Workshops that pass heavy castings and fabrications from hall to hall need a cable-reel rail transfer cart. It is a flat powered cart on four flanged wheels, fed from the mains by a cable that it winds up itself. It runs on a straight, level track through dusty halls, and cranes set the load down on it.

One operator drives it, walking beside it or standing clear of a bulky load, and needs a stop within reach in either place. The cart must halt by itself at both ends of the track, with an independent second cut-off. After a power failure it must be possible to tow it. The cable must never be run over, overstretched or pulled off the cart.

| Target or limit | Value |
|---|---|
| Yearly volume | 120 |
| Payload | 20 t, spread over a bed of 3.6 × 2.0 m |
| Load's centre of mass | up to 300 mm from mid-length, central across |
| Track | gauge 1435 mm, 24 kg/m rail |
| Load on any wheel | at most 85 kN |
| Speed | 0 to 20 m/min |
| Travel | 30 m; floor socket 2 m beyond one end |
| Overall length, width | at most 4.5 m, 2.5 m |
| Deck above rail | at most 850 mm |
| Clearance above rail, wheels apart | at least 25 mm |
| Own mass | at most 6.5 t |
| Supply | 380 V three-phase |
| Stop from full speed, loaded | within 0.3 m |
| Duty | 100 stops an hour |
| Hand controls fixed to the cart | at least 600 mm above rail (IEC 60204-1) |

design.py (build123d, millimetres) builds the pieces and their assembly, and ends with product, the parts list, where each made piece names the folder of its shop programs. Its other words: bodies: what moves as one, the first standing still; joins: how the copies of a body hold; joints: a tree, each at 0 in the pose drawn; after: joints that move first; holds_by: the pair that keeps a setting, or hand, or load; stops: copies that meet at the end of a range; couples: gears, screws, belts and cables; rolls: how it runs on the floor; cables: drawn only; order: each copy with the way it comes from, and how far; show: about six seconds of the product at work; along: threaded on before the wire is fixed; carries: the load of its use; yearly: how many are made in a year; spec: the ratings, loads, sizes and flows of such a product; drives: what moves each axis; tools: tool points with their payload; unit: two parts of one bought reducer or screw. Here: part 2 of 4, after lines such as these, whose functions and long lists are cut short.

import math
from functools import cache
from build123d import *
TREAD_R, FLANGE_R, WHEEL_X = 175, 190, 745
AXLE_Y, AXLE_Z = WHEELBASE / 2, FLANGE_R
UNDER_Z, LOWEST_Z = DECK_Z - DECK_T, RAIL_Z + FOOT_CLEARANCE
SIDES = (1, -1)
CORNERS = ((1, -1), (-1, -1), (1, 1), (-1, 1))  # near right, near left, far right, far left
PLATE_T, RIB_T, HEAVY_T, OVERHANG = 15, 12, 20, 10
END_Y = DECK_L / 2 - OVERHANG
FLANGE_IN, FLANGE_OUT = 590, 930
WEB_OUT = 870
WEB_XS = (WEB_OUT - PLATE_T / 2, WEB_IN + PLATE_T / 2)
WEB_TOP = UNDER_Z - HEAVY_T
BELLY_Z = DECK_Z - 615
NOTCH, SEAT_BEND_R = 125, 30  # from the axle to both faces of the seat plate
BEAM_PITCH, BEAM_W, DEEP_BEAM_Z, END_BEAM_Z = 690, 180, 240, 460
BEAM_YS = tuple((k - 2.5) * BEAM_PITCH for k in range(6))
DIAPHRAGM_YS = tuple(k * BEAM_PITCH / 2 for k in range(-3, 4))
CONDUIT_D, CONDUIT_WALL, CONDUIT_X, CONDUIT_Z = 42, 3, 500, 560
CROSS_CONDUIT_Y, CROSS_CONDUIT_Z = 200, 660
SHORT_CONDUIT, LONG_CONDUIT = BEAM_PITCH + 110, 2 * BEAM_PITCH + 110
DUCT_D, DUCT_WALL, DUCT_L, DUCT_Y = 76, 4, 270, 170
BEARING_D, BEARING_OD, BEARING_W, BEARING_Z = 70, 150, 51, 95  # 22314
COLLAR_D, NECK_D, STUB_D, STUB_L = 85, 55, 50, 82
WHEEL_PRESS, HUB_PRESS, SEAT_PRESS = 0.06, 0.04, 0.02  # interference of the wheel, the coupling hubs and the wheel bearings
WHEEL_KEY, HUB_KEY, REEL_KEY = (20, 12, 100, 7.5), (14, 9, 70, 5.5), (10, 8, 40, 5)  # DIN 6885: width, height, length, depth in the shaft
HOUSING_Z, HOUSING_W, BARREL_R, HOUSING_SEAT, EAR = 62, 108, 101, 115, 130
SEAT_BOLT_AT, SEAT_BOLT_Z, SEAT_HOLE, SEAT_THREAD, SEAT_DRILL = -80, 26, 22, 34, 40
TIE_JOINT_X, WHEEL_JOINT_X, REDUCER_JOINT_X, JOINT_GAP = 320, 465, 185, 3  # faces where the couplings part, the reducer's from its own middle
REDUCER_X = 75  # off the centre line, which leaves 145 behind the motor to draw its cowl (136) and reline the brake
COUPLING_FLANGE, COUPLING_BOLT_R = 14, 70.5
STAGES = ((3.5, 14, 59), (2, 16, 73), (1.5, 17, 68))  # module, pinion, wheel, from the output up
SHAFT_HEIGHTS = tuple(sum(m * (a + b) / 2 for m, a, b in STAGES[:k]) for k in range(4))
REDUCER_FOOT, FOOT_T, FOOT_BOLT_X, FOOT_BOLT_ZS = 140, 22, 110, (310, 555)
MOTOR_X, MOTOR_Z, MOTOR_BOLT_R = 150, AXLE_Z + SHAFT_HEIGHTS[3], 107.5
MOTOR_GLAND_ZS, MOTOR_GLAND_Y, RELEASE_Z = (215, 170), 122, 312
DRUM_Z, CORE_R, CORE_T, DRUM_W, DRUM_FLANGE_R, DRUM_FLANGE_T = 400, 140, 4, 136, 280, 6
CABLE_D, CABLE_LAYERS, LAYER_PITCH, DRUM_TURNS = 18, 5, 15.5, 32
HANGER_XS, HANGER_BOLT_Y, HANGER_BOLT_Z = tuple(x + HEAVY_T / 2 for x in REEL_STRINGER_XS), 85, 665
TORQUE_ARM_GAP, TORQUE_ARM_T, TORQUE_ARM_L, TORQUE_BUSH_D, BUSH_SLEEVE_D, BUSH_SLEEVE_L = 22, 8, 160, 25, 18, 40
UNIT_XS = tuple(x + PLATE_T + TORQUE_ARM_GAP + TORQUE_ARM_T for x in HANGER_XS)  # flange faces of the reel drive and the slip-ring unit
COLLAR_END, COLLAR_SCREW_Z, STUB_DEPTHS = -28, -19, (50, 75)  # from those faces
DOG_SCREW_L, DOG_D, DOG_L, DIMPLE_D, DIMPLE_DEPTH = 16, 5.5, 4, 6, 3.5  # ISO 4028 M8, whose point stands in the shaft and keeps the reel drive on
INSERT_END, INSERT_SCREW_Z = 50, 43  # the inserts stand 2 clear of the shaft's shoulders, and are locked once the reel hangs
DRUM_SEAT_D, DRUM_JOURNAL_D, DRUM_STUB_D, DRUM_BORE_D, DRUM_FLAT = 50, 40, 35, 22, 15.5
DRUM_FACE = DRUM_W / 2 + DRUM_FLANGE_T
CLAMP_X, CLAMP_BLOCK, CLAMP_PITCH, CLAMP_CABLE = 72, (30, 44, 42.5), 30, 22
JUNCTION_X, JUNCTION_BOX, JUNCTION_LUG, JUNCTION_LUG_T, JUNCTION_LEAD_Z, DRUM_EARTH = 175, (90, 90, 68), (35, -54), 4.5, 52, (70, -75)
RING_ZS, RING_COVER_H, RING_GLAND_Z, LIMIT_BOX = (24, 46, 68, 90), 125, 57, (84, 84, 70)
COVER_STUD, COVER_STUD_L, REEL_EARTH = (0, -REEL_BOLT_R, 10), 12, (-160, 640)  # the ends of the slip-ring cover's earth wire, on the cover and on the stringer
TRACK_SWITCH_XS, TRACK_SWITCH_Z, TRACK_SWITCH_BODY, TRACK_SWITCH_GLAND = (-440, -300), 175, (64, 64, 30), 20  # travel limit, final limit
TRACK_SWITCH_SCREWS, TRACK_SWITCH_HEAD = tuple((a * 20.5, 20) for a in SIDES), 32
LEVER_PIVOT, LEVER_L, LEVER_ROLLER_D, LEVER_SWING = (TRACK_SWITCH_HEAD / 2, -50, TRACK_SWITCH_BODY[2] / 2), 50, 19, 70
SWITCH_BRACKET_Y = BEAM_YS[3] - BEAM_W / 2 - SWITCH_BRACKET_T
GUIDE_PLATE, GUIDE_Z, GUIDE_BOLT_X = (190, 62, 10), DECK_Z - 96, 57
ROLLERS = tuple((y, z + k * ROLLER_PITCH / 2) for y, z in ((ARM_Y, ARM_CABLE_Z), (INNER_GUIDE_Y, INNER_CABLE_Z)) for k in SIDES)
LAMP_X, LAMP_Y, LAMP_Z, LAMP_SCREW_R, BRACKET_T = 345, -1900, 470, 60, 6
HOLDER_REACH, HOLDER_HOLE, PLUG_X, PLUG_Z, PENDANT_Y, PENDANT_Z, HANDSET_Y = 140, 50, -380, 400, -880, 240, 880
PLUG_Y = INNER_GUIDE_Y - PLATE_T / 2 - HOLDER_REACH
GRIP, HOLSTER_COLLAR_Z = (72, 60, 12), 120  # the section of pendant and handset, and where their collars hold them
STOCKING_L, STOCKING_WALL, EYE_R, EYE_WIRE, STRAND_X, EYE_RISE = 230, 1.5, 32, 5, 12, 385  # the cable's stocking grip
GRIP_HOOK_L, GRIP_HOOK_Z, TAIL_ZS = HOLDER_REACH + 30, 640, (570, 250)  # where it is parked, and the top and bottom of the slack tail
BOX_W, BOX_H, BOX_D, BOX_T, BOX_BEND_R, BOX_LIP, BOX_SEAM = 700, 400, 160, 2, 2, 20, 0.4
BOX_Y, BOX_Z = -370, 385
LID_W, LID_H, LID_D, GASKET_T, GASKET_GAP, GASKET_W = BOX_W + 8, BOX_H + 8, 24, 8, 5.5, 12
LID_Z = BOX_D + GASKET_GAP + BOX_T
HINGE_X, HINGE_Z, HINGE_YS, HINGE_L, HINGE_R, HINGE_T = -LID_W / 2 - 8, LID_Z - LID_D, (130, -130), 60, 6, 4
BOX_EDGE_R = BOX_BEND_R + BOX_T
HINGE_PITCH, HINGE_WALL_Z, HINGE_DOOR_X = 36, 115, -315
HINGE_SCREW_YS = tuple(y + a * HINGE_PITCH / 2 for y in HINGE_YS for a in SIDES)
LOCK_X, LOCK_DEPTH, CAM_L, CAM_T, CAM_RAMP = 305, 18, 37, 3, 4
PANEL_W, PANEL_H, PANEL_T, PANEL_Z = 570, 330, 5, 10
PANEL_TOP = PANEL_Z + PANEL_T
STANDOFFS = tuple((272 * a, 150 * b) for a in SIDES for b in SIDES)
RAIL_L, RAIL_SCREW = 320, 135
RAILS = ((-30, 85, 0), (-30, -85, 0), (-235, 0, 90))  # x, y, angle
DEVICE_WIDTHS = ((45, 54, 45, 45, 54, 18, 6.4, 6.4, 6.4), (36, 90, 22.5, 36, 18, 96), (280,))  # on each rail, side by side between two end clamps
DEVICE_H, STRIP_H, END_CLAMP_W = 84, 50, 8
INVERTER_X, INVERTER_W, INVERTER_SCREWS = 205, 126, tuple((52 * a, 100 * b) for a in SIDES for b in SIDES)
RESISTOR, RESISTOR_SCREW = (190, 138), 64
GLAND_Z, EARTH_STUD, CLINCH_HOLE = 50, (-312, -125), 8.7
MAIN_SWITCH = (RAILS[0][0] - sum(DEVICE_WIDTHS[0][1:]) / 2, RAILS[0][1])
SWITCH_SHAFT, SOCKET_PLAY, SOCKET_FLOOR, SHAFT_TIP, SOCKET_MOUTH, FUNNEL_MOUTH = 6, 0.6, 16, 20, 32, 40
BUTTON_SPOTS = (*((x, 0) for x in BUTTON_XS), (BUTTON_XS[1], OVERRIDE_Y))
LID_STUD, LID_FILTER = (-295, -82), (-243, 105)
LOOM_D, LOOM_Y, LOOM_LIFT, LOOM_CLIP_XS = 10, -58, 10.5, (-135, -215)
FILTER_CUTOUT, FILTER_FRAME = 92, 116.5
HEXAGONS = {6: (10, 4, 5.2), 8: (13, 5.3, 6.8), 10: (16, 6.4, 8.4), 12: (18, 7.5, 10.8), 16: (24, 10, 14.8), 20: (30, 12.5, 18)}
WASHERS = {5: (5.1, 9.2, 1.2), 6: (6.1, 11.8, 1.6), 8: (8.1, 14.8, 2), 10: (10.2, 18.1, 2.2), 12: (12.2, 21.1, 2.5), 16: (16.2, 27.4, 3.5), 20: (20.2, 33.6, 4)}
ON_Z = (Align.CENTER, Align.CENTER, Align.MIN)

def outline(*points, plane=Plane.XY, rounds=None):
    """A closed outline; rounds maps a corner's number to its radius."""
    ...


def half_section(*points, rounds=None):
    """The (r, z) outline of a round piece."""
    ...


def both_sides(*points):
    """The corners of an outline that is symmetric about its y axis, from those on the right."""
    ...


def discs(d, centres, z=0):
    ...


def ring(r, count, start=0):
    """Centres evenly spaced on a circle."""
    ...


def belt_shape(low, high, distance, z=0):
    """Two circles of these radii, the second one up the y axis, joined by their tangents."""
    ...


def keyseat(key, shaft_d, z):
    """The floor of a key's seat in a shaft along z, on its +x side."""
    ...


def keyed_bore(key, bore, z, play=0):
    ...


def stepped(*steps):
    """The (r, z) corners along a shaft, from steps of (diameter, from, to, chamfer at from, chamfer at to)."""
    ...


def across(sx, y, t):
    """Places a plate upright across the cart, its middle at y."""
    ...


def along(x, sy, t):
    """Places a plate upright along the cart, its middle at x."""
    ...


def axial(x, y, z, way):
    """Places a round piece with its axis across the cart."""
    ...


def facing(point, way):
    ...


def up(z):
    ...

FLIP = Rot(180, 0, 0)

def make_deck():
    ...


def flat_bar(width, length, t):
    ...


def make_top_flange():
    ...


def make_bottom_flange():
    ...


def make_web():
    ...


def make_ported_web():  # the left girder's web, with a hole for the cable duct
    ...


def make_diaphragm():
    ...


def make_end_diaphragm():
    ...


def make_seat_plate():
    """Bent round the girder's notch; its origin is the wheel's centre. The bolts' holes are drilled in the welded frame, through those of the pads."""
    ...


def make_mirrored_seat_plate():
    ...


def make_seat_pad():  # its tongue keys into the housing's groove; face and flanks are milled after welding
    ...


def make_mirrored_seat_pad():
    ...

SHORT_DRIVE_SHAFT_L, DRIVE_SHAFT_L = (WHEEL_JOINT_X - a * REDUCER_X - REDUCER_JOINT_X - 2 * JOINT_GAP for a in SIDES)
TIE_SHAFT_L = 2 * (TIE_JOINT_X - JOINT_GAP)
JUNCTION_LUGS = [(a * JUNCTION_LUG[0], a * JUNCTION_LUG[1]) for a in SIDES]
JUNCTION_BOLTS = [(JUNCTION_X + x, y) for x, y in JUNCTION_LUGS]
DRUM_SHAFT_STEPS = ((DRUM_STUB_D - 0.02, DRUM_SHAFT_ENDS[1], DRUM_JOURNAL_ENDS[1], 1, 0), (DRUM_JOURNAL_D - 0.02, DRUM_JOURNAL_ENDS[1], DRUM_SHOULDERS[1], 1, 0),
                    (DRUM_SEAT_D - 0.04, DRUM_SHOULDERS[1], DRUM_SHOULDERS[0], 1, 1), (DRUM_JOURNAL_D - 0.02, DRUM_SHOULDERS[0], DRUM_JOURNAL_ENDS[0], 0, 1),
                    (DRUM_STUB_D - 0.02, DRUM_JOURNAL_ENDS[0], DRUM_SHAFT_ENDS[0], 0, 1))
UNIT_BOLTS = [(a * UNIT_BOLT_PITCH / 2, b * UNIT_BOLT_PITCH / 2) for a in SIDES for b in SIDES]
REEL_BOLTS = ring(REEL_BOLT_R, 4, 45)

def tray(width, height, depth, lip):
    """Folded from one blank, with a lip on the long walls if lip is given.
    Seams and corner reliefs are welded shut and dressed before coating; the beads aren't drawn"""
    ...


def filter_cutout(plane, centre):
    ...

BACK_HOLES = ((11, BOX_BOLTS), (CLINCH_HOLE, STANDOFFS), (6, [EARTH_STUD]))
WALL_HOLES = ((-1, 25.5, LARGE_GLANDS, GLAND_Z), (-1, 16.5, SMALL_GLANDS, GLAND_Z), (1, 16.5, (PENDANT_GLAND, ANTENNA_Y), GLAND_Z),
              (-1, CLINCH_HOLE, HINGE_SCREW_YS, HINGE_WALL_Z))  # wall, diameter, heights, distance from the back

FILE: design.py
@cache
def make_control_box():
    with BuildPart() as box:
        add(tray(BOX_W, BOX_H, BOX_D, BOX_LIP))
        for d, centres in BACK_HOLES:
            extrude(discs(d, centres), BOX_T, mode=Mode.SUBTRACT)
        for side, d, heights, z in WALL_HOLES:
            extrude(Plane.YZ * discs(d, [(y, z) for y in heights], side * BOX_W / 2), -side * BOX_T, mode=Mode.SUBTRACT)
        extrude(filter_cutout(Plane.YZ.offset(BOX_W / 2), (0, BOX_D / 2)), -BOX_T, mode=Mode.SUBTRACT)
    return box.part


@cache
def make_lip_strip():  # welded in flush, it carries the gasket's seat along a short wall; a folded lip there would bar the brake's punch
    return flat_bar(BOX_LIP - BOX_T, BOX_H - 2 * BOX_LIP, BOX_T)


def from_inside(*centres):
    """The door is drawn lying on its face, so that its y points down."""
    return [(x, -y) for x, y in centres]


LID_CUTS = ((CLINCH_HOLE, from_inside(*((HINGE_DOOR_X, y) for y in HINGE_SCREW_YS))), (6, from_inside(LID_STUD)),
            (22.5, from_inside(MAIN_SWITCH, (LOCK_X, 0), *BUTTON_SPOTS)))


@cache
def make_box_lid():  # the hinged door
    with BuildPart() as lid:
        add(tray(LID_W, LID_H, LID_D, 0))
        for d, centres in LID_CUTS:
            extrude(discs(d, centres), BOX_T, mode=Mode.SUBTRACT)
        extrude(filter_cutout(Plane.XY, *from_inside(LID_FILTER)), BOX_T, mode=Mode.SUBTRACT)
    return lid.part


@cache
def make_lid_gasket():  # lies on the flat of the box's lip all round
    width, height = (size - 2 * (BOX_EDGE_R + 2) for size in (BOX_W, BOX_H))
    with BuildPart() as gasket:
        with BuildSketch():
            RectangleRounded(width, height, 6)
            RectangleRounded(width - 2 * GASKET_W, height - 2 * GASKET_W, 2, mode=Mode.SUBTRACT)
        extrude(amount=GASKET_T)
    return gasket.part


RAIL_SCREWS = [(x + a * RAIL_SCREW * (not turn), y + a * RAIL_SCREW * bool(turn)) for x, y, turn in RAILS for a in SIDES]
RESISTOR_SCREWS = [(RESISTOR[0] + a * RESISTOR_SCREW, RESISTOR[1]) for a in SIDES]
PANEL_THREADS = RAIL_SCREWS + RESISTOR_SCREWS + [(INVERTER_X + x, y) for x, y in INVERTER_SCREWS]


@cache
def make_mounting_panel():
    with BuildPart() as panel:
        with BuildSketch():
            RectangleRounded(PANEL_W, PANEL_H, 5)
        extrude(amount=PANEL_T)
        extrude(discs(6.6, STANDOFFS), PANEL_T, mode=Mode.SUBTRACT)
        extrude(discs(5, PANEL_THREADS), PANEL_T, mode=Mode.SUBTRACT)
    return panel.part


# ======== Bought: standard parts
def hexagon(flats, z=0):
    with BuildSketch(Plane.XY.offset(z)) as sketch:
        RegularPolygon(flats / 2, 6, major_radius=False)
    return sketch.sketch


@cache
def make_bolt(d, length):
    flats, head, _ = HEXAGONS[d]
    with BuildPart() as bolt:
        extrude(hexagon(flats), head)
        revolve(half_section((0, 0), (flats * 0.6, 0), (flats * 0.6, head - flats * 0.08), (flats * 0.46, head), (0, head)), Axis.Z, mode=Mode.INTERSECT)
        revolve(half_section((0, -length), *stepped((d, -length, 0, 0.6, 0)), (0, 0)), Axis.Z)
    return bolt.part


@cache
def make_nut(d, flats, height, collar=0):
    with BuildPart() as nut:
        extrude(hexagon(flats), height)
        Cylinder(flats * 0.46, height + collar, align=ON_Z)
        Cylinder(d / 2, height + collar, align=ON_Z, mode=Mode.SUBTRACT)
    return nut.part


@cache
def make_ring(bore, outside, height):
    with BuildPart() as part:
        Cylinder(outside / 2, height, align=ON_Z)
        Cylinder(bore / 2, height, align=ON_Z, mode=Mode.SUBTRACT)
    return part.part


@cache
def make_washer(d):  # split, and pressed flat by its bolt
    with BuildPart() as washer:
        add(make_ring(*WASHERS[d]))
        Box(d, d / 10, d, align=(Align.MIN, Align.CENTER, Align.MIN), mode=Mode.SUBTRACT)
    return washer.part


@cache
def make_pan_screw(d, length, head_d, head):
    with BuildPart() as screw:
        revolve(half_section((0, -length), *stepped((d, -length, 0, 0.6, 0)), (head_d / 2, 0), (head_d / 2, head * 0.45), (head_d * 0.3, head), (0, head)), Axis.Z)
        with Locations(up(head), up(head) * Rot(0, 0, 90)):
            Box(d, d / 5, head, mode=Mode.SUBTRACT)
    return screw.part


@cache
def make_set_screw(d, length):
    with BuildPart() as screw:
        revolve(half_section((0, -length), *stepped((d, -length, 0, 0.6, 0)), (0, 0)), Axis.Z)
        extrude(hexagon(d / 2), -0.4 * length, mode=Mode.SUBTRACT)
    return screw.part


@cache
def make_dog_screw():
    shoulder = DOG_L - DOG_SCREW_L
    with BuildPart() as screw:
        revolve(half_section((0, -DOG_SCREW_L), *stepped((DOG_D, -DOG_SCREW_L, shoulder, 0.3, 0), (8, shoulder, 0, 0.6, 0)), (0, 0)), Axis.Z)
        extrude(hexagon(4), -5, mode=Mode.SUBTRACT)
    return screw.part


@cache
def make_clinch_nut():
    with BuildPart() as nut:
        revolve(half_section((3, -0.9), (4.35, -0.9), (4.35, 0), (5.5, 0), (5.5, 4), (3, 4)), Axis.Z)
    return nut.part


@cache
def make_earth_stud():
    with BuildPart() as stud:
        revolve(half_section((0, 0), *stepped((6, 0, 16, 0, 0.6)), (0, 16)), Axis.Z)
    return stud.part


@cache
def make_key(key, shaft_d):
    """As it lies in a shaft along z."""
    with BuildPart() as part:
        extrude(keyseat(key, shaft_d, 0), key[1])
    return part.part


def bearing_race(gap):
    """The spherical raceway of a 22314, as the room inside it."""
    with BuildSketch(Plane.XZ) as race:
        with Locations((0, BEARING_W / 2)):
            Circle(68 - gap)
        Rectangle(BEARING_OD, BEARING_W, align=Align.MIN, mode=Mode.INTERSECT)
    return race.sketch


@cache
def make_bearing_outer():
    with BuildPart() as outer:
        revolve(half_section((0, 0), *stepped((BEARING_OD, 0, BEARING_W, 1.5, 1.5)), (0, BEARING_W)), Axis.Z)
        revolve(bearing_race(0), Axis.Z, mode=Mode.SUBTRACT)
    return outer.part


@cache
def make_bearing_inner():  # with both rows of rollers
    r, w = BEARING_D / 2, BEARING_W
    with BuildPart() as inner:
        revolve(bearing_race(0.04), Axis.Z)
        revolve(half_section((r + 1.5, 0), (46, 0), (46, 3), (70, 6), (70, 23), (50, w / 2), (70, w - 23), (70, w - 6), (46, w - 3), (46, w),
                             (r + 1.5, w), (r, w - 1.5), (r, 1.5)), Axis.Z, mode=Mode.INTERSECT)
    return inner.part


@cache
def make_locknut():
    with BuildPart() as nut:
        revolve(half_section((35, 0), (42.5, 0), (46, 3), (46, 12), (35, 12)), Axis.Z)
        with PolarLocations(46, 4):
            Box(7, 8, 12, align=ON_Z, mode=Mode.SUBTRACT)
    return nut.part


@cache
def make_lip_seal(bore, outside, width):
    r, rim = bore / 2, outside / 2
    with BuildPart() as seal:
        revolve(half_section((r + 1.5, 0), (rim, 0), (rim, width), (rim - 2, width), (rim - 2, 2), (r + 3, 2), (r + 3, width - 2), (r, width - 2), (r, width - 4)), Axis.Z)
    return seal.part


@cache
def make_grease_nipple():
    with BuildPart() as nipple:
        extrude(hexagon(10), 4)
        revolve(half_section((0, -6), (4, -6), (4, 4), (2.5, 5), (2.5, 7), (3.2, 8.5), (2, 11), (0, 11)), Axis.Z)
    return nipple.part


@cache
def make_angled_nipple():  # on the inner covers, where a coupling stands before it; it points past the shaft
    with BuildPart() as nipple:
        Box(9, 9, 14.5, align=ON_Z)
        extrude(discs(8, [(0, 0)]), -6)
        revolve(outline((0, 0), (0, 2.5), (-10, 2.5), (-11.5, 3.2), (-14, 2), (-14, 0), plane=Plane.XY.offset(10)), Axis((0, 0, 10), (1, 0, 0)))
    return nipple.part


COUPLING_BOLTS = ring(COUPLING_BOLT_R, 6, 30)


def coupling_flange(*sleeve):
    """Half of a flanged coupling, from the face where it parts; sleeve is its outline between flange and hub."""
    end, f = JOINT_GAP + STUB_L, COUPLING_FLANGE
    with BuildPart() as half:
        revolve(half_section((45, 0), (83.5, 0), (83.5, f), *sleeve, (40, end), (26, end), (25, end - 1), (25, JOINT_GAP), (45, JOINT_GAP)), Axis.Z)
        extrude(keyed_bore(HUB_KEY, STUB_D, 0), end, mode=Mode.SUBTRACT)
        extrude(discs(10.5, COUPLING_BOLTS), f, mode=Mode.SUBTRACT)
    return half.part


@cache
def make_rigid_half():  # on the shafts that run in bearings
    return coupling_flange((45, COUPLING_FLANGE), (40, COUPLING_FLANGE + 5))


@cache
def make_coupling_half():  # crowned hub and toothed sleeve, on each end of a floating shaft, which so has two hinges
    return coupling_flange((58, COUPLING_FLANGE), (58, 58), (54, 62), (40, 62))


# ======== Bought: reducer and brake motor
def pitch_r(stage, member):
    """The pitch radius of a stage's pinion (1) or wheel (2), less the play; the teeth aren't drawn."""
    return STAGES[stage][0] * STAGES[stage][member] / 2 - 0.25


def gearcase(wall, z):
    return belt_shape(125 - wall, 85 - wall, SHAFT_HEIGHTS[3], z)


MOTOR_BOLTS = ring(MOTOR_BOLT_R, 4, 45)


@cache
def make_reducer_case():
    """Its origin lies on the output shaft, y up, the foot toward -x and the motor toward -z."""
    h, mid = SHAFT_HEIGHTS, sum(FOOT_BOLT_ZS) / 2 - AXLE_Z
    with BuildPart() as case:
        extrude(gearcase(0, -85), 170)
        with Locations((-REDUCER_FOOT, mid)):
            Box(FOOT_T, 300, 270, align=(Align.MIN, Align.CENTER, Align.CENTER))
            Box(90, 200, 140, align=(Align.MIN, Align.CENTER, Align.CENTER))
        Cylinder(70, 196)
        with Locations((0, h[1]), (0, h[2])):
            Cylinder(44, 184)
        extrude(discs(130, [(0, h[3])], -85), 85 - MOTOR_X)
        extrude(discs(250, [(0, h[3])], -MOTOR_X), 16)
        extrude(Plane.XZ * discs(22, [(0, 0)], -h[3] - 80), -22)  # breather
        extrude(gearcase(12, -68), 136, mode=Mode.SUBTRACT)
        for d, y, z0, z1 in ((60.2, 0, -98, 98), (110, 0, -90, 90), (72, h[1], -85, 85), (62, h[2], -85, 85), (80, h[3], -104, -86),
                             (56, h[3], -MOTOR_X, -60), (180, h[3], -MOTOR_X, 5 - MOTOR_X)):
            extrude(discs(d, [(0, y)], z0), z1 - z0, mode=Mode.SUBTRACT)
        extrude(discs(12, [(x, h[3] + y) for x, y in MOTOR_BOLTS], -MOTOR_X), 16, mode=Mode.SUBTRACT)
        extrude(Plane.YZ * discs(17.5, [(z - AXLE_Z, a * FOOT_BOLT_X) for a in SIDES for z in FOOT_BOLT_ZS], -REDUCER_FOOT), FOOT_T, mode=Mode.SUBTRACT)
    return case.part


def spindle(*steps):
    """The half section of a solid shaft, from steps of (radius, from, to)."""
    return half_section((0, steps[0][1]), *((r, z) for r, z0, z1 in steps for z in (z0, z1)), (0, steps[-1][2]))


@cache
def make_reducer_output():
    end = REDUCER_JOINT_X - JOINT_GAP
    seat, root = (STUB_D + HUB_PRESS) / 2, end - STUB_L
    with BuildPart() as shaft:
        revolve(spindle((seat, -end, -root), (29.97, -root, -67.8), (36, -67.8, -63), (pitch_r(0, 2), -63, 17), (36, 17, 67.8), (29.97, 67.8, root), (seat, root, end)), Axis.Z)
        for side in SIDES:
            extrude(keyseat(HUB_KEY, STUB_D, side * (end - STUB_L / 2)), HUB_KEY[1], mode=Mode.SUBTRACT)
    return shaft.part


@cache
def make_reducer_third_shaft():
    with BuildPart() as shaft:
        revolve(spindle((17.47, -84, -67.8), (21, -67.8, -65), (pitch_r(0, 1), -65, 19), (21, 19, 21), (pitch_r(1, 2), 21, 65), (21, 65, 67.8), (17.47, 67.8, 84)), Axis.Z)
    return shaft.part


@cache
def make_reducer_second_shaft():
    with BuildPart() as shaft:
        revolve(spindle((12.47, -84, -67.8), (15, -67.8, -64), (pitch_r(2, 2), -64, -40), (15, -40, 19), (pitch_r(1, 1), 19, 67.8), (12.47, 67.8, 84)), Axis.Z)
    return shaft.part


MOTOR_KEY = (8, 7, 40, 4)


@cache
def make_reducer_input():  # the pinion, with a keyed socket for the motor's shaft
    with BuildPart() as shaft:
        revolve(spindle((24, 6 - MOTOR_X, -104.2), (19.97, -104.2, -85.8), (24, -85.8, -76), (pitch_r(2, 1), -76, -40)), Axis.Z)
        extrude(Rot(0, 0, 180) * keyed_bore(MOTOR_KEY, 28, -MOTOR_X), 62, mode=Mode.SUBTRACT)
    return shaft.part


@cache
def make_motor_frame():
    """Frame 100L with flange FF215, from the flange's face back; its terminal box is on top."""
    with BuildPart() as frame:
        revolve(half_section((15.5, -4), (90, -4), (90, 0), (125, 0), (125, 14), (72, 14), (72, 30), (88, 50), (88, 262), (80, 280), (15.5, 280), (15.5, 276),
                             (31, 276), (31, 256), (77.5, 256), (77.5, 52), (60, 32), (31, 32), (31, 12), (15.5, 12)), Axis.Z)
        with Locations(up(75)):
            with PolarLocations(93, 21, 112.5, 315, endpoint=True):
                Box(14, 3, 170, align=ON_Z)
        with Locations((0, 117, 192)):
            Box(110, 66, 100)
        for z, d in zip(MOTOR_GLAND_ZS, (26, 18)):  # glands for the motor's and the brake's cable
            extrude(Plane.YZ * discs(d, [(MOTOR_GLAND_Y, z)], 55), 20)
        extrude(discs(14.5, MOTOR_BOLTS), 14, mode=Mode.SUBTRACT)
    return frame.part


@cache
def make_motor_stator():  # laminations and end windings
    with BuildPart() as stator:
        revolve(half_section((49.3, 95), (53, 95), (53, 60), (72, 60), (72, 95), (77.5, 95), (77.5, 215), (72, 215), (72, 250), (53, 250), (53, 215), (49.3, 215),
                             rounds={2: 8, 3: 8, 8: 8, 9: 8}), Axis.Z)
    return stator.part


@cache
def make_motor_rotor():
    with BuildPart() as rotor:
        revolve(spindle((13.99, -60, 0), (14.97, 0, 28.2), (19, 28.2, 85), (49, 85, 225), (19, 225, 259.8), (14.97, 259.8, 281), (12.5, 281, 385)), Axis.Z)
        extrude(keyseat(MOTOR_KEY, 28, -33), MOTOR_KEY[1])
    return rotor.part


def brake_teeth(play, z):
    with BuildSketch(Plane.XY.offset(z)) as teeth:
        Circle(22 + play)
        with PolarLocations(22, 16):
            Rectangle(6 + 2 * play, 4 + 2 * play)
    return teeth.sketch


@cache
def make_brake_hub():
    with BuildPart() as hub:
        extrude(brake_teeth(0, 281), 18)
        extrude(discs(25, [(0, 0)], 281), 18, mode=Mode.SUBTRACT)
    return hub.part


@cache
def make_brake_disc():
    with BuildPart() as disc:
        extrude(discs(124, [(0, 0)], 280.2), 10)
        extrude(brake_teeth(0.1, 280.2), 10, mode=Mode.SUBTRACT)
    return disc.part


BRAKE_POSTS = ring(69, 4, 45)


@cache
def make_brake_plate():
    with BuildPart() as plate:
        revolve(half_section((30, 290.4), (77, 290.4), (77, 300), (30, 300)), Axis.Z)
        extrude(discs(10.2, BRAKE_POSTS, 290), 10, mode=Mode.SUBTRACT)
    return plate.part


@cache
def make_brake_coil():  # the coil body with its springs, on four posts
    with BuildPart() as coil:
        revolve(half_section((20, 300), (38, 300), (38, 302), (60, 302), (60, 300), (77, 300), (77, 338), (20, 338)), Axis.Z)
        extrude(discs(10, BRAKE_POSTS, 280), 20)
    return coil.part


@cache
def make_release_lever():  # a yoke on the coil body; pulled and locked, it lifts the brake so that a dead cart can be towed
    with BuildPart() as lever:
        with BuildSketch(Plane.XY.offset(RELEASE_Z - 6)):
            Circle(85)
            Circle(77, mode=Mode.SUBTRACT)
            Rectangle(90, 180, align=(Align.MIN, Align.CENTER), mode=Mode.SUBTRACT)
        extrude(amount=12)
        extrude(Plane.YZ * discs(10, [(0, RELEASE_Z)], -82), -130)
        with Locations((-220, 0, RELEASE_Z)):
            Sphere(14)
    return lever.part


@cache
def make_motor_fan():
    with BuildPart() as fan:
        revolve(half_section((12.5, 346), (75, 346), (75, 349), (20, 349), (20, 384), (12.5, 384)), Axis.Z)
        with Locations(up(349)):
            with PolarLocations(58, 9):
                Box(56, 2.5, 34, align=ON_Z)
    return fan.part


@cache
def make_fan_cowl():
    with BuildPart() as cowl:
        revolve(half_section((88, 248), (102, 248), (102, 385), (88, 400), (0, 400), (0, 398), (87, 398), (100, 384), (100, 250), (88, 250)), Axis.Z)
        extrude(discs(9, ring(94, 24), 248), 2, mode=Mode.SUBTRACT)
        extrude(discs(10, ring(30, 12) + ring(45, 18) + ring(60, 24) + ring(75, 30), 398), 2, mode=Mode.SUBTRACT)
        with Locations((-95, 0, 248)):  # the release lever's slot
            Box(20, 14, RELEASE_Z + 12 - 248, align=ON_Z, mode=Mode.SUBTRACT)
    return cowl.part


# ======== Bought: the reel's bearings, drive, slip rings and cable
@cache
def make_flange_bearing():
    with BuildPart() as housing:
        with BuildSketch():
            RectangleRounded(130, 130, 14)
        extrude(amount=15)
        revolve(half_section((0, 15), (50, 15), (46, 36), (0, 36)), Axis.Z)
        revolve(spindle((30, 0, 12), (36, 12, 30), (30, 30, 36)), Axis.Z, mode=Mode.SUBTRACT)
        extrude(discs(14, UNIT_BOLTS), 15, mode=Mode.SUBTRACT)
    return housing.part


INSERT_SCREWS = [Rot(0, 0, angle) * facing((DRUM_SHAFT_STEPS[1][0] / 2, 0, INSERT_SCREW_Z), (1, 0, 0)) for angle in (30, 150)]  # where their tips bear


@cache
def make_bearing_insert():
    with BuildPart() as insert:
        revolve(spindle((26.5, 1, 12.05), (35.96, 12.05, 29.95), (26.5, 29.95, INSERT_END)), Axis.Z)
        Cylinder(DRUM_JOURNAL_D / 2, INSERT_END, align=ON_Z, mode=Mode.SUBTRACT)
        with Locations(*INSERT_SCREWS):
            Cylinder(4, 20, mode=Mode.SUBTRACT)
    return insert.part


@cache
def make_cable_clamp():  # both halves and the steel cover plate
    with BuildPart() as clamp:
        Box(*CLAMP_BLOCK, align=ON_Z)
        extrude(Plane.YZ * discs(CABLE_D, [(0, CLAMP_CABLE)]), CLAMP_BLOCK[0], both=True, mode=Mode.SUBTRACT)
        with GridLocations(0, CLAMP_PITCH, 1, 2):
            Cylinder(3.3, CLAMP_BLOCK[2], align=ON_Z, mode=Mode.SUBTRACT)
    return clamp.part


@cache
def make_grommet(slot, depth, wall, lips):
    """Lines an oblong hole that runs from z = 0 down, with a lip at each of these heights."""
    length, width = slot
    with BuildPart() as grommet:
        with BuildSketch():
            SlotOverall(length + 0.3, width + 0.3)
        extrude(amount=-depth)
        with BuildSketch(*(Plane.XY.offset(z) for z in lips)):
            SlotOverall(length + 4, width + 4)
        extrude(amount=1.2)
        with BuildSketch():
            SlotOverall(length - 2 * wall, width - 2 * wall)
        extrude(amount=2 * depth, both=True, mode=Mode.SUBTRACT)
    return grommet.part


@cache
def make_junction_box():  # with its terminal block, and glands for the reeling cable, the slip-ring lead and the earth wire
    width, depth, height = JUNCTION_BOX
    glands = ((facing((0, depth / 2, CLAMP_CABLE), (0, 1, 0)), CABLE_D), (facing((-width / 2, 0, JUNCTION_LEAD_Z), (-1, 0, 0)), 11), (facing((-width / 2, -28, CLAMP_CABLE), (-1, 0, 0)), 4))
    with BuildPart() as box:
        with BuildSketch():
            with Locations(*JUNCTION_LUGS):
                RectangleRounded(18, 24, 4)
                Circle(3.3, mode=Mode.SUBTRACT)
        extrude(amount=JUNCTION_LUG_T)
        with BuildSketch():
            RectangleRounded(width, depth, 6)
        extrude(amount=height)
        with Locations(up(3)):
            Box(width - 6, depth - 6, height, align=ON_Z, mode=Mode.SUBTRACT)
            with Locations((0, -10)):
                Box(44, 50, 55, align=ON_Z)
        for place, d in glands:
            with Locations(place):
                Cylinder(d / 2 + 6, 22, align=ON_Z)
                with Locations(up(-3)):
                    Cylinder(d / 2, 25, align=ON_Z, mode=Mode.SUBTRACT)
    return box.part


@cache
def make_junction_lid():  # with the heads of its four screws
    width, depth, height = JUNCTION_BOX
    with BuildPart() as lid:
        with BuildSketch(Plane.XY.offset(height)):
            RectangleRounded(width, depth, 6)
        extrude(amount=4)
        extrude(discs(7, [(a * (width / 2 - 7), b * (depth / 2 - 7)) for a, b in CORNERS], height + 4), 2)
    return lid.part


@cache
def make_torque_bush():  # the rubber, bonded to its steel sleeve
    return make_ring(BUSH_SLEEVE_D, TORQUE_BUSH_D + 0.4, 20)


@cache
def make_reel_gearbox():
    with BuildPart() as case:
        revolve(half_section((30, 0), (100, 0), (100, 10), (70, 10), (70, 100), (7, 100), (7, 92), (60, 92), (60, 55), (30, 55)), Axis.Z)
        extrude(discs(9, REEL_BOLTS), 10, mode=Mode.SUBTRACT)
    return case.part


COLLAR_SCREWS = (facing((-DRUM_SHAFT_STEPS[-1][0] / 2, 0, COLLAR_SCREW_Z), (-1, 0, 0)), facing((DRUM_FLAT, 0, COLLAR_SCREW_Z), (1, 0, 0)))  # where they meet the shaft


@cache
def make_reel_carrier():  # the gearbox's hollow output, with its locking collar and its last planets
    with BuildPart() as carrier:
        revolve(spindle((29.96, COLLAR_END, 55.1), (58, 55.1, 70)), Axis.Z)
        extrude(discs(48, ring(33, 3), 70), 21.9)
        extrude(keyed_bore(REEL_KEY, DRUM_STUB_D, COLLAR_END), STUB_DEPTHS[0] + 2 - COLLAR_END, mode=Mode.SUBTRACT)
        with Locations(COLLAR_SCREWS[0]):
            Cylinder(4, 30, mode=Mode.SUBTRACT)
    return carrier.part


@cache
def make_magnet_disc():  # with the sun pinion
    with BuildPart() as disc:
        revolve(spindle((8.5, 71, 91.9), (6.96, 91.9, 100.1), (16, 100.1, 106), (68, 106, 116)), Axis.Z)
        extrude(discs(24, ring(52, 12), 116), 8)
    return disc.part


@cache
def make_reel_rotor():  # with the induction disc, which faces the magnets across 1 mm of air
    with BuildPart() as rotor:
        revolve(spindle((68, 125, 135), (16, 135, 149.9), (7.46, 149.9, 162.1), (10, 162.1, 190), (33, 190, 275), (10, 275, 297.9), (7.46, 297.9, 316), (52, 316, 340)), Axis.Z)
    return rotor.part

@cache
def make_reel_motor():  # bell housing, frame with stator, cowl and terminal box
    with BuildPart() as motor:
        revolve(half_section((73, 104), (60, 104), (60, 100), (80, 100), (80, 162), (60, 162), (60, 295), (68, 295), (68, 352), (0, 352), (0, 350), (58, 350), (58, 312), (9, 312),
                             (9, 309), (17.5, 309), (17.5, 298), (50, 298), (50, 275), (33.4, 275), (33.4, 190), (50, 190), (50, 162), (7.5, 162), (7.5, 150), (73, 150)), Axis.Z)
        with Locations(up(170)):
            with PolarLocations(63, 15, 130, 280, endpoint=True):
                Box(10, 2.5, 120, align=ON_Z)
        with Locations((0, 80, 235)):
            Box(76, 50, 76)
        extrude(Plane.YZ * discs(18, [(82, 235)], 38), 18)
        extrude(discs(9, ring(22, 8) + ring(42, 16), 350), 2, mode=Mode.SUBTRACT)
    return motor.part


@cache
def make_ring_carrier():
    steps = [(27.96, COLLAR_END, 7), (36, 7, RING_ZS[0] - 6)]
    for z in RING_ZS:
        steps += [(30, z - 6, z + 6), (41, z + 6, z + 16)]
    with BuildPart() as carrier:
        revolve(spindle(*steps, (3.96, RING_ZS[-1] + 16, RING_COVER_H + 15)), Axis.Z)  # its tail turns the limit switch
        with BuildSketch(Plane.XY.offset(COLLAR_END)):
            Circle(DRUM_STUB_D / 2)
        extrude(amount=STUB_DEPTHS[1] + 2 - COLLAR_END, mode=Mode.SUBTRACT)
        Cylinder(DRUM_BORE_D / 2, 95, align=ON_Z, mode=Mode.SUBTRACT)
        with Locations(COLLAR_SCREWS[1]):
            Cylinder(4, 30, mode=Mode.SUBTRACT)
    return carrier.part


@cache
def make_brush_gear():  # base plate, post and four brush boxes
    with BuildPart() as gear:
        revolve(half_section((28, 0), (100, 0), (100, 5), (40, 5), (40, 6.9), (28, 6.9)), Axis.Z)
        extrude(discs(14, [(64, 0)], 5), 100)
        with Locations(*((52, 0, z) for z in RING_ZS)):
            Box(18, 22, 16)
        with Locations(*((46, 0, z) for z in RING_ZS)):
            Box(18, 16, 10, mode=Mode.SUBTRACT)
        extrude(discs(9, REEL_BOLTS), 5, mode=Mode.SUBTRACT)
    return gear.part


@cache
def make_brush():
    with BuildPart() as brush:
        with Locations((45, 0)):
            Box(20, 16, 10)
        Cylinder(38, 10, mode=Mode.SUBTRACT)
    return brush.part


@cache
def make_slip_ring_cover():
    with BuildPart() as cover:
        revolve(half_section((75, 5), (100, 5), (100, 10), (77, 10), (77, RING_COVER_H), (4, RING_COVER_H), (4, RING_ZS[-1] + 16.1), (25, RING_ZS[-1] + 16.1),
                             (25, RING_COVER_H - 2), (75, RING_COVER_H - 2), rounds={4: 10, 9: 8}), Axis.Z)  # the boss is the carrier's end bearing
        extrude(Plane.YZ * discs(28, [(0, RING_GLAND_Z)], 75), 22)
        extrude(Plane.YZ * discs(15, [(0, RING_GLAND_Z)], 70), 27, mode=Mode.SUBTRACT)
        extrude(discs(9, REEL_BOLTS, 5), 5, mode=Mode.SUBTRACT)
        with Locations(COVER_STUD):  # its earth stud
            Cylinder(3, COVER_STUD_L, align=ON_Z)
    return cover.part


@cache
def make_limit_switch():  # worm gear and two cams in a case on the slip-ring cover; its inside isn't drawn
    width, depth, height = LIMIT_BOX
    with BuildPart() as switch:
        with BuildSketch(Plane.XY.offset(RING_COVER_H)):
            RectangleRounded(width, depth, 10)
        extrude(amount=height)
        extrude(Plane.YZ * discs(18, [(0, RING_COVER_H + height / 2)], width / 2), 18)
        extrude(discs(8, [(0, 0)], RING_COVER_H), 16, mode=Mode.SUBTRACT)
    return switch.part


PACK_R = CORE_R + CABLE_D / 2 + (CABLE_LAYERS - 1) * LAYER_PITCH


@cache
def make_wound_cable():
    turns, pitch = DRUM_W // CABLE_D, CABLE_D + 0.2
    with BuildPart() as pack:
        with BuildSketch(Plane.XZ):
            with Locations((CORE_R, 0)):
                Rectangle(PACK_R - CORE_R, (turns + 0.5) * CABLE_D, align=(Align.MIN, Align.CENTER))  # nested layers lie half a turn apart
            with Locations((CORE_R, -DRUM_W / 2)):  # the turns give way to the grommet's lip
                Rectangle(2.5 * CABLE_D, 1.3, align=Align.MIN, mode=Mode.SUBTRACT)
            with Locations((PACK_R, 0)):
                with GridLocations(0, pitch, 1, turns):
                    Circle(CABLE_D / 2)
        revolve(axis=Axis.Z)
    return pack.part


@cache
def make_plug():  # IEC 60309, 32 A, its tail in the holder
    with BuildPart() as plug:
        revolve(half_section((0, -55), (16, -55), (24, -20), (24, 0), (33, 0), (36, 75), (30, 75), (29, 120), (26, 120), (26, 80), (0, 80)), Axis.Z)
        extrude(discs(6, ring(15, 4), 80), 34)
        with Locations((0, 30, 97)):
            Box(7, 6, 44)
    return plug.part


@cache
def make_cable_grip():
    """A wire stocking round the cable, with an eye on a strand at its side. On site the eye is shackled to the floor at the feed point, and the plug's tail lies slack."""
    foot, neck = STOCKING_L - 20, EYE_RISE - math.sqrt((EYE_R + EYE_WIRE / 2) ** 2 - STRAND_X ** 2)
    with BuildPart() as grip:
        add(make_ring(CABLE_D, CABLE_D + 2 * STOCKING_WALL, STOCKING_L))
        extrude(discs(EYE_WIRE - 1, [(STRAND_X, 0)], foot), neck - foot)
        extrude(discs(2 * EYE_WIRE, [(STRAND_X, 0)], neck - 32), 24)  # ferrule
        with Locations(facing((0, 0, EYE_RISE), (0, 1, 0))):
            Torus(EYE_R + EYE_WIRE / 2, EYE_WIRE / 2)
    return grip.part


# ======== Bought: lamp and switchgear
@cache
def make_track_switch():  # case, lid and head, with a gland at each side; the last one is blanked
    width, height, depth = TRACK_SWITCH_BODY
    with BuildPart() as switch:
        with BuildSketch():
            RectangleRounded(width, height, 6)
            with Locations((0, -height / 2)):
                RectangleRounded(TRACK_SWITCH_HEAD, 2 * TRACK_SWITCH_HEAD, 4)
            with Locations(*TRACK_SWITCH_SCREWS):
                Circle(2.75, mode=Mode.SUBTRACT)
        extrude(amount=depth)
        with Locations((0, -8, depth)):
            Box(width - 10, 38, 3, align=ON_Z)
        extrude(Plane.YZ * discs(20, [(0, depth / 2)]), width / 2 + TRACK_SWITCH_GLAND, both=True)
        extrude(Plane.YZ * discs(8, [LEVER_PIVOT[1:]], LEVER_PIVOT[0]), -24, mode=Mode.SUBTRACT)
    return switch.part


@cache
def make_track_lever():  # shaft, arm and roller; a spring in the head brings it back to the middle
    with BuildPart() as lever:
        revolve(spindle((3.97, -23.9, 0.1), (7, 0.1, 4)), Axis.Z)
        extrude(HALF_TURN * belt_shape(9, 6, LEVER_L, 4), 6)
        extrude(discs(LEVER_ROLLER_D, [(0, -LEVER_L)], 10), 8)
    return lever.part


@cache
def make_lamp_base():  # with the sounder
    with BuildPart() as base:
        revolve(half_section((0, 0), (68, 0), (68, 6), (52, 6), (52, 55), (14, 55), (10, 100), (0, 100)), Axis.Z)
        extrude(discs(6.6, ring(LAMP_SCREW_R, 3, 270)), 6, mode=Mode.SUBTRACT)
    return base.part


@cache
def make_lamp_lens():
    with BuildPart() as lens:
        revolve(half_section((49, 55), (52, 55), (49, 150), (0, 150), (0, 147), (46, 147), rounds={2: 25, 5: 22}), Axis.Z)
    return lens.part


@cache
def make_pendant():  # forward, reverse, speed and horn, and a stop button
    with BuildPart() as pendant:
        with BuildSketch():
            RectangleRounded(*GRIP)
        extrude(amount=220)
        revolve(half_section((0, -50), (9, -50), (24, -15), (24, 0), (0, 0)), Axis.Z)
        extrude(Plane.XZ * discs(24, [(0, z) for z in (35, 70, 105, 140)], -30), -5)
        extrude(Plane.XZ * discs(38, [(0, 188)], -30), -22)
    return pendant.part


@cache
def make_handset():  # the radio transmitter: start, forward, reverse and speed, and a stop button
    with BuildPart() as handset:
        with BuildSketch():
            RectangleRounded(*GRIP)
        extrude(amount=190)
        fillet(handset.edges().group_by(Axis.Z)[-1], 8)
        extrude(Plane.XZ * discs(18, [(a * 12, z) for a in SIDES for z in (50, 85)], -30), -4)
        extrude(Plane.XZ * discs(30, [(0, 155)], -30), -18)
    return handset.part


def hinge_knuckle(z, length, *arm):
    """In a hinge's own axes z runs along the pin, x points out from the girder and y along the door."""
    with BuildSketch(Plane.XY.offset(z)) as section:
        Circle(HINGE_R)
        Polygon(*arm, align=None)
    with BuildPart() as knuckle:
        extrude(section.sketch, length)
    return knuckle.part


HINGE_WALL, HINGE_SKIRT = -BOX_W / 2 - HINGE_X, -LID_W / 2 - HINGE_X  # from the pin


@cache
def make_box_hinge():  # the leaf on the box, with the pin
    half, screw = HINGE_L / 2, HINGE_WALL_Z - HINGE_Z
    with BuildPart() as leaf:
        with Locations((-HINGE_R - 1, HINGE_WALL)):
            Box(-screw + 3, HINGE_T, HINGE_L, align=(Align.MAX, Align.MAX, Align.CENTER))
        for z in (-half, half / 2):
            add(hinge_knuckle(z, half / 2, (-1, 0), (-1, HINGE_WALL), (-HINGE_R - 2, HINGE_WALL), (-HINGE_R - 2, HINGE_WALL - HINGE_T), (-HINGE_R, 0)))
        Cylinder(2.97, HINGE_L)
        extrude(Plane.XZ * discs(6.6, [(screw, a * HINGE_PITCH / 2) for a in SIDES], -HINGE_WALL), HINGE_T, mode=Mode.SUBTRACT)
    return leaf.part


@cache
def make_door_hinge():  # the cranked leaf on the door's face
    length, screw = HINGE_L / 2 - 0.4, HINGE_DOOR_X - HINGE_X
    with BuildPart() as leaf:
        add(hinge_knuckle(-length / 2, length, (0, 0), (LID_D, HINGE_SKIRT - HINGE_T), (LID_D, HINGE_SKIRT - 0.5), (0, HINGE_SKIRT - 0.5)))
        with Locations((LID_D, HINGE_SKIRT - HINGE_T)):
            Box(HINGE_T, screw + 6, HINGE_L, align=(Align.MIN, Align.MIN, Align.CENTER))
        Cylinder(3, HINGE_L, mode=Mode.SUBTRACT)
        extrude(Plane.YZ * discs(6.6, [(screw, a * HINGE_PITCH / 2) for a in SIDES], LID_D), HINGE_T, mode=Mode.SUBTRACT)
    return leaf.part


@cache
def make_lock_housing():
    with BuildPart() as housing:
        revolve(half_section((7, -LOCK_DEPTH), (11, -LOCK_DEPTH), (11, 0), (14, 0), (14, 3), (12, 5), (9, 5), (9, -6), (7, -6)), Axis.Z)
    return housing.part


CAM_ROOT = -LOCK_DEPTH - 0.1


@cache
def make_lock_insert():  # with a square for the key and another for the cam
    with BuildPart() as insert:
        revolve(spindle((6.95, CAM_ROOT, -5.9), (8.9, -5.9, -3)), Axis.Z)
        with Locations(up(CAM_ROOT - CAM_T)):
            Box(8, 8, 4 - CAM_ROOT + CAM_T, align=ON_Z)
    return insert.part


@cache
def make_lock_cam():  # cranked; its ramps run in behind the lip and draw the door onto the gasket; drawn with the head of its screw
    grip, back = BOX_D - BOX_T - LID_Z, CAM_ROOT - CAM_T
    with BuildPart() as cam:
        extrude(outline((-9, CAM_ROOT), (13, CAM_ROOT), (21, grip), (22.5, grip - CAM_T), (14.5, back), (-9, back), plane=Plane.XZ), 9, both=True)
        tongue = both_sides((3, grip), (15, grip - CAM_RAMP), (15, grip - CAM_RAMP - CAM_T), (3, grip - CAM_T))
        extrude(outline(*tongue, plane=Plane.YZ.offset(20)), CAM_L - 20, dir=(1, 0, 0))
        extrude(hexagon(13, back), -4)
        with Locations(up(back)):
            Box(8, 8, CAM_T, align=ON_Z, mode=Mode.SUBTRACT)
    return cam.part


@cache
def make_loom_clip():
    with BuildPart() as clip:
        Box(25, 25, 2, align=ON_Z)
        Box(8, LOOM_D + 4, LOOM_LIFT + LOOM_D / 2 + 2, align=ON_Z)
        extrude(Plane.YZ * discs(LOOM_D, [(0, LOOM_LIFT)]), 5, both=True, mode=Mode.SUBTRACT)
    return clip.part


@cache
def make_gland(thread, flats, cable_d):
    with BuildPart() as gland:
        extrude(hexagon(flats), 4)
        extrude(hexagon(flats, 8), 12)
        revolve(half_section((0, -8), (thread / 2, -8), (thread / 2, 20), (flats * 0.48, 20), (cable_d / 2 + 2, 26), (0, 26)), Axis.Z)
        extrude(discs(cable_d, [(0, 0)], -8), 34, mode=Mode.SUBTRACT)
    return gland.part


@cache
def make_end_bush(d, wall):  # stretched over a conduit's end, whose edge it covers
    r = d / 2 - 0.25
    with BuildPart() as bush:
        revolve(half_section((r, -8), (r + 2.5, -8), (r + 2.5, 4), (r - wall, 4), (r - wall, 0), (r, 0), rounds={2: 2, 3: 2}), Axis.Z)
    return bush.part


@cache
def make_antenna():
    with BuildPart() as antenna:
        revolve(half_section((0, -8), (8, -8), (8, 0), (11, 0), (10, 18), (5, 24), (4, 95), (0, 95)), Axis.Z)
    return antenna.part


@cache
def make_air_filter():  # louvres over a mat, which isn't drawn; two barbed walls snap behind the sheet
    side = FILTER_CUTOUT - 0.4
    with BuildPart() as grille:
        with BuildSketch():
            RectangleRounded(FILTER_FRAME, FILTER_FRAME, 5)
        extrude(amount=16)
        with BuildSketch():
            RectangleRounded(side, side, 3)
        extrude(amount=-12)
        extrude(outline(*both_sides((side / 2 + 0.7, -BOX_T), (side / 2, -BOX_T - 4)), plane=Plane.XZ), 10, both=True)
        with Locations(up(13)):
            Box(side - 3, side - 3, 25, align=(Align.CENTER, Align.CENTER, Align.MAX), mode=Mode.SUBTRACT)
        with GridLocations(0, 10, 1, 9):
            Box(side - 4, 7, 16, align=ON_Z, mode=Mode.SUBTRACT)
    return grille.part


@cache
def make_filter_fan():
    with BuildPart() as fan:
        add(make_air_filter())
        with BuildSketch(Plane.XY.offset(-12)):
            RectangleRounded(FILTER_CUTOUT - 1, FILTER_CUTOUT - 1, 4)
            Circle(42, mode=Mode.SUBTRACT)
            Circle(18)
            with PolarLocations(30, 7):
                Rectangle(28, 2)
        extrude(amount=-31)
    return fan.part


@cache
def make_top_hat_rail():  # EN 60715, 35 x 7.5
    with BuildPart() as rail:
        extrude(outline(*both_sides((13.5, 0), (13.5, 6.5), (17.5, 6.5), (17.5, 7.5), (12.5, 7.5), (12.5, 1)), plane=Plane.YZ), RAIL_L / 2, both=True)
        extrude(discs(5.3, [(a * RAIL_SCREW, 0) for a in SIDES]), 1, mode=Mode.SUBTRACT)
    return rail.part


@cache
def make_rail_device(width, height, shoulder, top, poles, lever=0):
    """A unit that clips on the top-hat rail, with terminal screws on both shoulders."""
    clip = outline(*both_sides((18.5, 3), (16.9, 5.5), (16.9, 6.5), (17.5, 6.5), (17.5, 7.5)), plane=Plane.YZ)
    with BuildPart() as device:
        extrude(outline(*both_sides((height / 2, 3), (height / 2, shoulder), (height / 4, shoulder), (height / 4, top)), plane=Plane.YZ), width / 2, both=True)
        extrude(clip, width / 2, both=True, mode=Mode.SUBTRACT)
        with Locations(up(shoulder)):
            with GridLocations(width / poles, height * 0.75, poles, 2):
                Cylinder(min(3.5, width / poles / 3), 8, mode=Mode.SUBTRACT)
        if lever:
            with Locations(up(top)):
                Box(width - 8, 8, lever, align=ON_Z)
    return device.part


@cache
def make_main_switch():  # its shaft reaches the handle, so that no 380 V lead goes to the door
    with BuildPart() as switch:
        add(make_rail_device(DEVICE_WIDTHS[0][0], DEVICE_H, 55, 66, 3))
        with Locations(up(66)):
            Box(SWITCH_SHAFT, SWITCH_SHAFT, LID_Z - BOX_T - SHAFT_TIP - PANEL_TOP - 66, align=ON_Z)
    return switch.part


@cache
def make_handle_coupling():  # holds the handle to the door, and leads the switch's shaft through a funnel into a square socket
    with BuildPart() as coupling:
        revolve(half_section((11, 0), (18, 0), (18, FUNNEL_MOUTH), (12, FUNNEL_MOUTH), (5, SOCKET_MOUTH), (0, SOCKET_MOUTH), (0, 14), (11, 14)), Axis.Z)
        with Locations(up(SOCKET_FLOOR)):
            Box(SWITCH_SHAFT + SOCKET_PLAY, SWITCH_SHAFT + SOCKET_PLAY, SOCKET_MOUTH - SOCKET_FLOOR, align=ON_Z, mode=Mode.SUBTRACT)
    return coupling.part


@cache
def make_braking_resistor():
    with BuildPart() as resistor:
        Box(2 * RESISTOR_SCREW + 12, 40, 2, align=ON_Z)
        Box(2 * RESISTOR_SCREW - 16, 40, 20, align=ON_Z)
        extrude(discs(5.5, [(a * RESISTOR_SCREW, 0) for a in SIDES]), 2, mode=Mode.SUBTRACT)
    return resistor.part


@cache
def make_transformer():
    with BuildPart() as transformer:
        add(make_rail_device(DEVICE_WIDTHS[1][5], DEVICE_H, 22, 30, 4))
        with Locations(up(30)):
            Box(96, 40, 62, align=ON_Z)
        with BuildSketch(Plane.XY.offset(36)):
            RectangleRounded(62, 84, 12)
        extrude(amount=46)
    return transformer.part


@cache
def make_inverter():
    with BuildPart() as inverter:
        Box(INVERTER_W, 216, 3, align=ON_Z)
        Box(INVERTER_W, 180, 128, align=ON_Z)
        with Locations((0, 35, 128)):
            Box(70, 80, 6, align=ON_Z)
        with Locations(up(8)):
            with GridLocations(10, 180, 11, 2):
                Box(5, 20, 45, align=ON_Z, mode=Mode.SUBTRACT)
        extrude(discs(5.5, INVERTER_SCREWS), 3, mode=Mode.SUBTRACT)
    return inverter.part


@cache
def make_panel_head(d, height, grip=0):
    """The front of a button, lamp or switch for a 22.5 mm hole."""
    with BuildPart() as head:
        revolve(half_section((0, -14), (11, -14), (11, 0), (14.5, 0), (14.5, height / 3), (d / 2, height / 3), (d / 2, height - 3), (d / 2 - 3, height), (0, height)), Axis.Z)
        if grip:
            with Locations(up(height)):
                Box(10, d - 8, grip, align=ON_Z)
    return head.part


@cache
def make_contact_block(width, height):
    with BuildPart() as block:
        Box(width, height, 45, align=ON_Z)
        Cylinder(11, 14, align=ON_Z, mode=Mode.SUBTRACT)
    return block.part


# ======== Where the pieces stand
HALF_TURN = Rot(0, 0, 180)
WHEELS = [axial(sx * WHEEL_X, sy * AXLE_Y, AXLE_Z, sx) for sx, sy in CORNERS]


def housing_place(sx, sy, way):
    """The outer (way = 1) or inner housing at a corner, its seats facing up and toward the cart's middle."""
    out = sx * way
    return Plane((sx * WHEEL_X + out * HOUSING_Z, sy * AXLE_Y, AXLE_Z), x_dir=(0, -sy, 0) if out == -sy else (0, 0, 1), z_dir=(out, 0, 0)).location


HOUSINGS = [housing_place(sx, sy, way) for sx, sy in CORNERS for way in SIDES]  # outer, inner at each corner
COVERS = [h * up(HOUSING_W) for h in HOUSINGS]
PAD = Plane((NOTCH, SEAT_BOLT_AT, SEAT_BOLT_Z), x_dir=(0, 0, 1), z_dir=(-1, 0, 0)).location
MIRRORED_PAD = Plane((SEAT_BOLT_AT, NOTCH, SEAT_BOLT_Z), x_dir=(0, 0, 1), z_dir=(0, -1, 0)).location
SEAT_BOLTS = [h * facing(*spot) for h in HOUSINGS
              for spot in (((SEAT_BOLT_AT, NOTCH + PLATE_T, SEAT_BOLT_Z), (0, 1, 0)), ((NOTCH + PLATE_T, SEAT_BOLT_AT, SEAT_BOLT_Z), (1, 0, 0)))]

DUCT = axial(-WHEEL_X, DUCT_Y, BOX_Z, 1)
CONDUITS = [facing((-CONDUIT_X, BEAM_PITCH, CONDUIT_Z), (0, 1, 0)), axial(0, CROSS_CONDUIT_Y, CROSS_CONDUIT_Z, 1), facing((CONDUIT_X, BEAM_YS[1], CONDUIT_Z), (0, 1, 0))]
PIPE_ENDS = [p * turn * up(length / 2) for p, length in zip([DUCT, *CONDUITS], (DUCT_L, SHORT_CONDUIT, SHORT_CONDUIT, LONG_CONDUIT)) for turn in (Rot(), FLIP)]

REDUCER = axial(REDUCER_X, AXLE_Y, AXLE_Z, 1)
MOTOR = axial(REDUCER_X - MOTOR_X, AXLE_Y, MOTOR_Z, -1)
FOOT_BOLTS = [facing((REDUCER_X + a * FOOT_BOLT_X, AXLE_Y - REDUCER_FOOT + FOOT_T, z), (0, 1, 0)) for a in SIDES for z in FOOT_BOLT_ZS]
TIE = axial(0, -AXLE_Y, AXLE_Z, 1)
DRIVE_SHAFTS = [axial((REDUCER_X + a * (WHEEL_JOINT_X + REDUCER_JOINT_X)) / 2, AXLE_Y, AXLE_Z, 1) for a in SIDES]  # short, long


def shaft_ends(shaft, length):
    return [shaft * turn * up(-length / 2 - JOINT_GAP) for turn in (FLIP, Rot())]


# Each coupling half, from the face where it parts: rigid on the four wheel shafts and the reducer, flexing on the tie shaft and the two drive shafts
COUPLINGS = [w * up((TIE_JOINT_X if sy < 0 else WHEEL_JOINT_X) - WHEEL_X) for w, (sx, sy) in zip(WHEELS, CORNERS)] + shaft_ends(REDUCER, 2 * (REDUCER_JOINT_X - JOINT_GAP))
FLEXING_HALVES = shaft_ends(TIE, TIE_SHAFT_L) + shaft_ends(DRIVE_SHAFTS[0], SHORT_DRIVE_SHAFT_L) + shaft_ends(DRIVE_SHAFTS[1], DRIVE_SHAFT_L)
HALVES = COUPLINGS + FLEXING_HALVES

DRUM = axial(0, 0, DRUM_Z, 1)
ENTRY = DRUM * FLIP * up(DRUM_FACE)
HANGERS = [axial(a * x, 0, DRUM_Z, a) for a, x in zip(SIDES, HANGER_XS)]
REEL_DRIVE, SLIP_RINGS = DRUM * up(UNIT_XS[0]), axial(-UNIT_XS[1], 0, DRUM_Z, -1) * HALF_TURN
HANGER_BOLTS = [h * Pos(a * HANGER_BOLT_Y, HANGER_BOLT_Z - DRUM_Z, PLATE_T) for h in HANGERS for a in SIDES]
TORQUE_PINS = [h * Pos(0, TORQUE_ARM_L, PLATE_T) for h in HANGERS]
DRUM_BOLTS = [ENTRY * Pos(x, y, JUNCTION_LUG_T) for x, y in JUNCTION_BOLTS] + [ENTRY * Pos(*DRUM_EARTH)]
COLLAR_SCREW_PLACES = [unit * p for unit, p in zip((REEL_DRIVE, SLIP_RINGS), COLLAR_SCREWS)]
COVER_EARTH, STRINGER_EARTH = SLIP_RINGS * Pos(*COVER_STUD), axial(-HANGER_XS[1], *REEL_EARTH, -1)

SWITCH_BRACKET = Plane.XZ.offset(-SWITCH_BRACKET_Y).location
TRACK_SWITCHES = [SWITCH_BRACKET * Pos(x, TRACK_SWITCH_Z) for x in TRACK_SWITCH_XS]
TRACK_LEVERS = [p * Pos(*LEVER_PIVOT) * Rot(0, 90, 0) for p in TRACK_SWITCHES]
TRACK_SCREWS = [p * Pos(x, y, TRACK_SWITCH_BODY[2]) for p in TRACK_SWITCHES for x, y in TRACK_SWITCH_SCREWS]

GUIDE = Plane.XZ.offset(END_Y).location * Pos(0, GUIDE_Z)
ROLLER_PLACES = [axial(0, y, z, 1) for y, z in ROLLERS]
LAMP = Pos(LAMP_X, LAMP_Y, LAMP_Z) * FLIP
PLUG = Pos(PLUG_X, PLUG_Y, PLUG_Z) * HALF_TURN
CABLE_GRIP = Pos(0, PLUG_Y, GRIP_HOOK_Z - math.sqrt(EYE_R ** 2 - (PLATE_T / 2) ** 2) - EYE_RISE)  # its eye lies on both edges of the hook
PENDANT, HANDSET = (Pos(-WEB_OUT - HOLDER_REACH, y, PENDANT_Z) * Rot(0, 0, 90) for y in (PENDANT_Y, HANDSET_Y))

BOX = axial(-WEB_OUT - PLATE_T, BOX_Y, BOX_Z, -1)
PANEL = BOX * up(PANEL_TOP)
RAIL_PLACES = [PANEL * Pos(x, y) * Rot(0, 0, turn) for x, y, turn in RAILS]
UPPER, LOWER, TERMINALS = ([rail * Pos(sum(row[:k]) + w / 2 - sum(row) / 2, 0) for k, w in enumerate(row)] for rail, row in zip(RAIL_PLACES, DEVICE_WIDTHS))
END_CLAMPS = [rail * turn * Pos((sum(row) + END_CLAMP_W) / 2, 0) for rail, row in zip(RAIL_PLACES, DEVICE_WIDTHS) for turn in (Rot(), HALF_TURN)]
WALL_FITTINGS = [BOX * facing((side * BOX_W / 2, y, z), (side, 0, 0)) for side, d, heights, z in WALL_HOLES[:3] for y in heights]
LID = BOX * up(LID_Z) * FLIP
HANDLE, LOCK, *BUTTONS = (BOX * Pos(x, y, LID_Z) for x, y in (MAIN_SWITCH, (LOCK_X, 0), *BUTTON_SPOTS))
BEHIND = FLIP * up(BOX_T)  # from a sheet's outer face to its inner one
HINGES = [BOX * Plane((HINGE_X, y, HINGE_Z), x_dir=(0, 0, 1), z_dir=(0, 1, 0)).location for y in HINGE_YS]
HINGE_SCREWS = ([BOX * facing((-BOX_W / 2, y, HINGE_WALL_Z), (-1, 0, 0)) for y in HINGE_SCREW_YS] + [BOX * Pos(HINGE_DOOR_X, y, LID_Z) for y in HINGE_SCREW_YS])
EARTHS = [BOX * Pos(*EARTH_STUD), BOX * Pos(*LID_STUD, LID_Z) * FLIP]

if __name__ == "__main__":
    assembly = Compound(children=[
        up(UNDER_Z) * make_deck(),  # Deck-1
        *[Pos(a * (FLANGE_IN + FLANGE_OUT) / 2, 0, WEB_TOP) * make_top_flange() for a in SIDES],  # Top flange
        *[turn * Pos(WHEEL_X, 0, BELLY_Z) * make_bottom_flange() for turn in (Rot(), HALF_TURN)],  # Bottom flange
        *[along(x, 1, PLATE_T) * make_web() for x in WEB_XS],  # Web
        *[along(-x, 1, PLATE_T) * make_ported_web() for x in WEB_XS],  # Ported web
        *[across(1, y, PLATE_T) * Pos(a * WHEEL_X, WEB_TOP) * make_diaphragm() for a in SIDES for y in DIAPHRAGM_YS],  # Diaphragm
        *[across(1, sy * BEAM_YS[5], PLATE_T) * Pos(sx * WHEEL_X, WEB_TOP) * make_end_diaphragm() for sx, sy in CORNERS],  # End diaphragm
        *[turn * Pos(WHEEL_X, AXLE_Y, AXLE_Z) * make_seat_plate() for turn in (Rot(), HALF_TURN)],  # Seat plate
        *[turn * Pos(-WHEEL_X, AXLE_Y, AXLE_Z) * make_mirrored_seat_plate() for turn in (HALF_TURN, Rot())],  # Mirrored seat plate
        *[h * PAD * make_seat_pad() for h in HOUSINGS],  # Seat pad
        *[h * MIRRORED_PAD * make_mirrored_seat_pad() for h in HOUSINGS],  # Mirrored seat pad
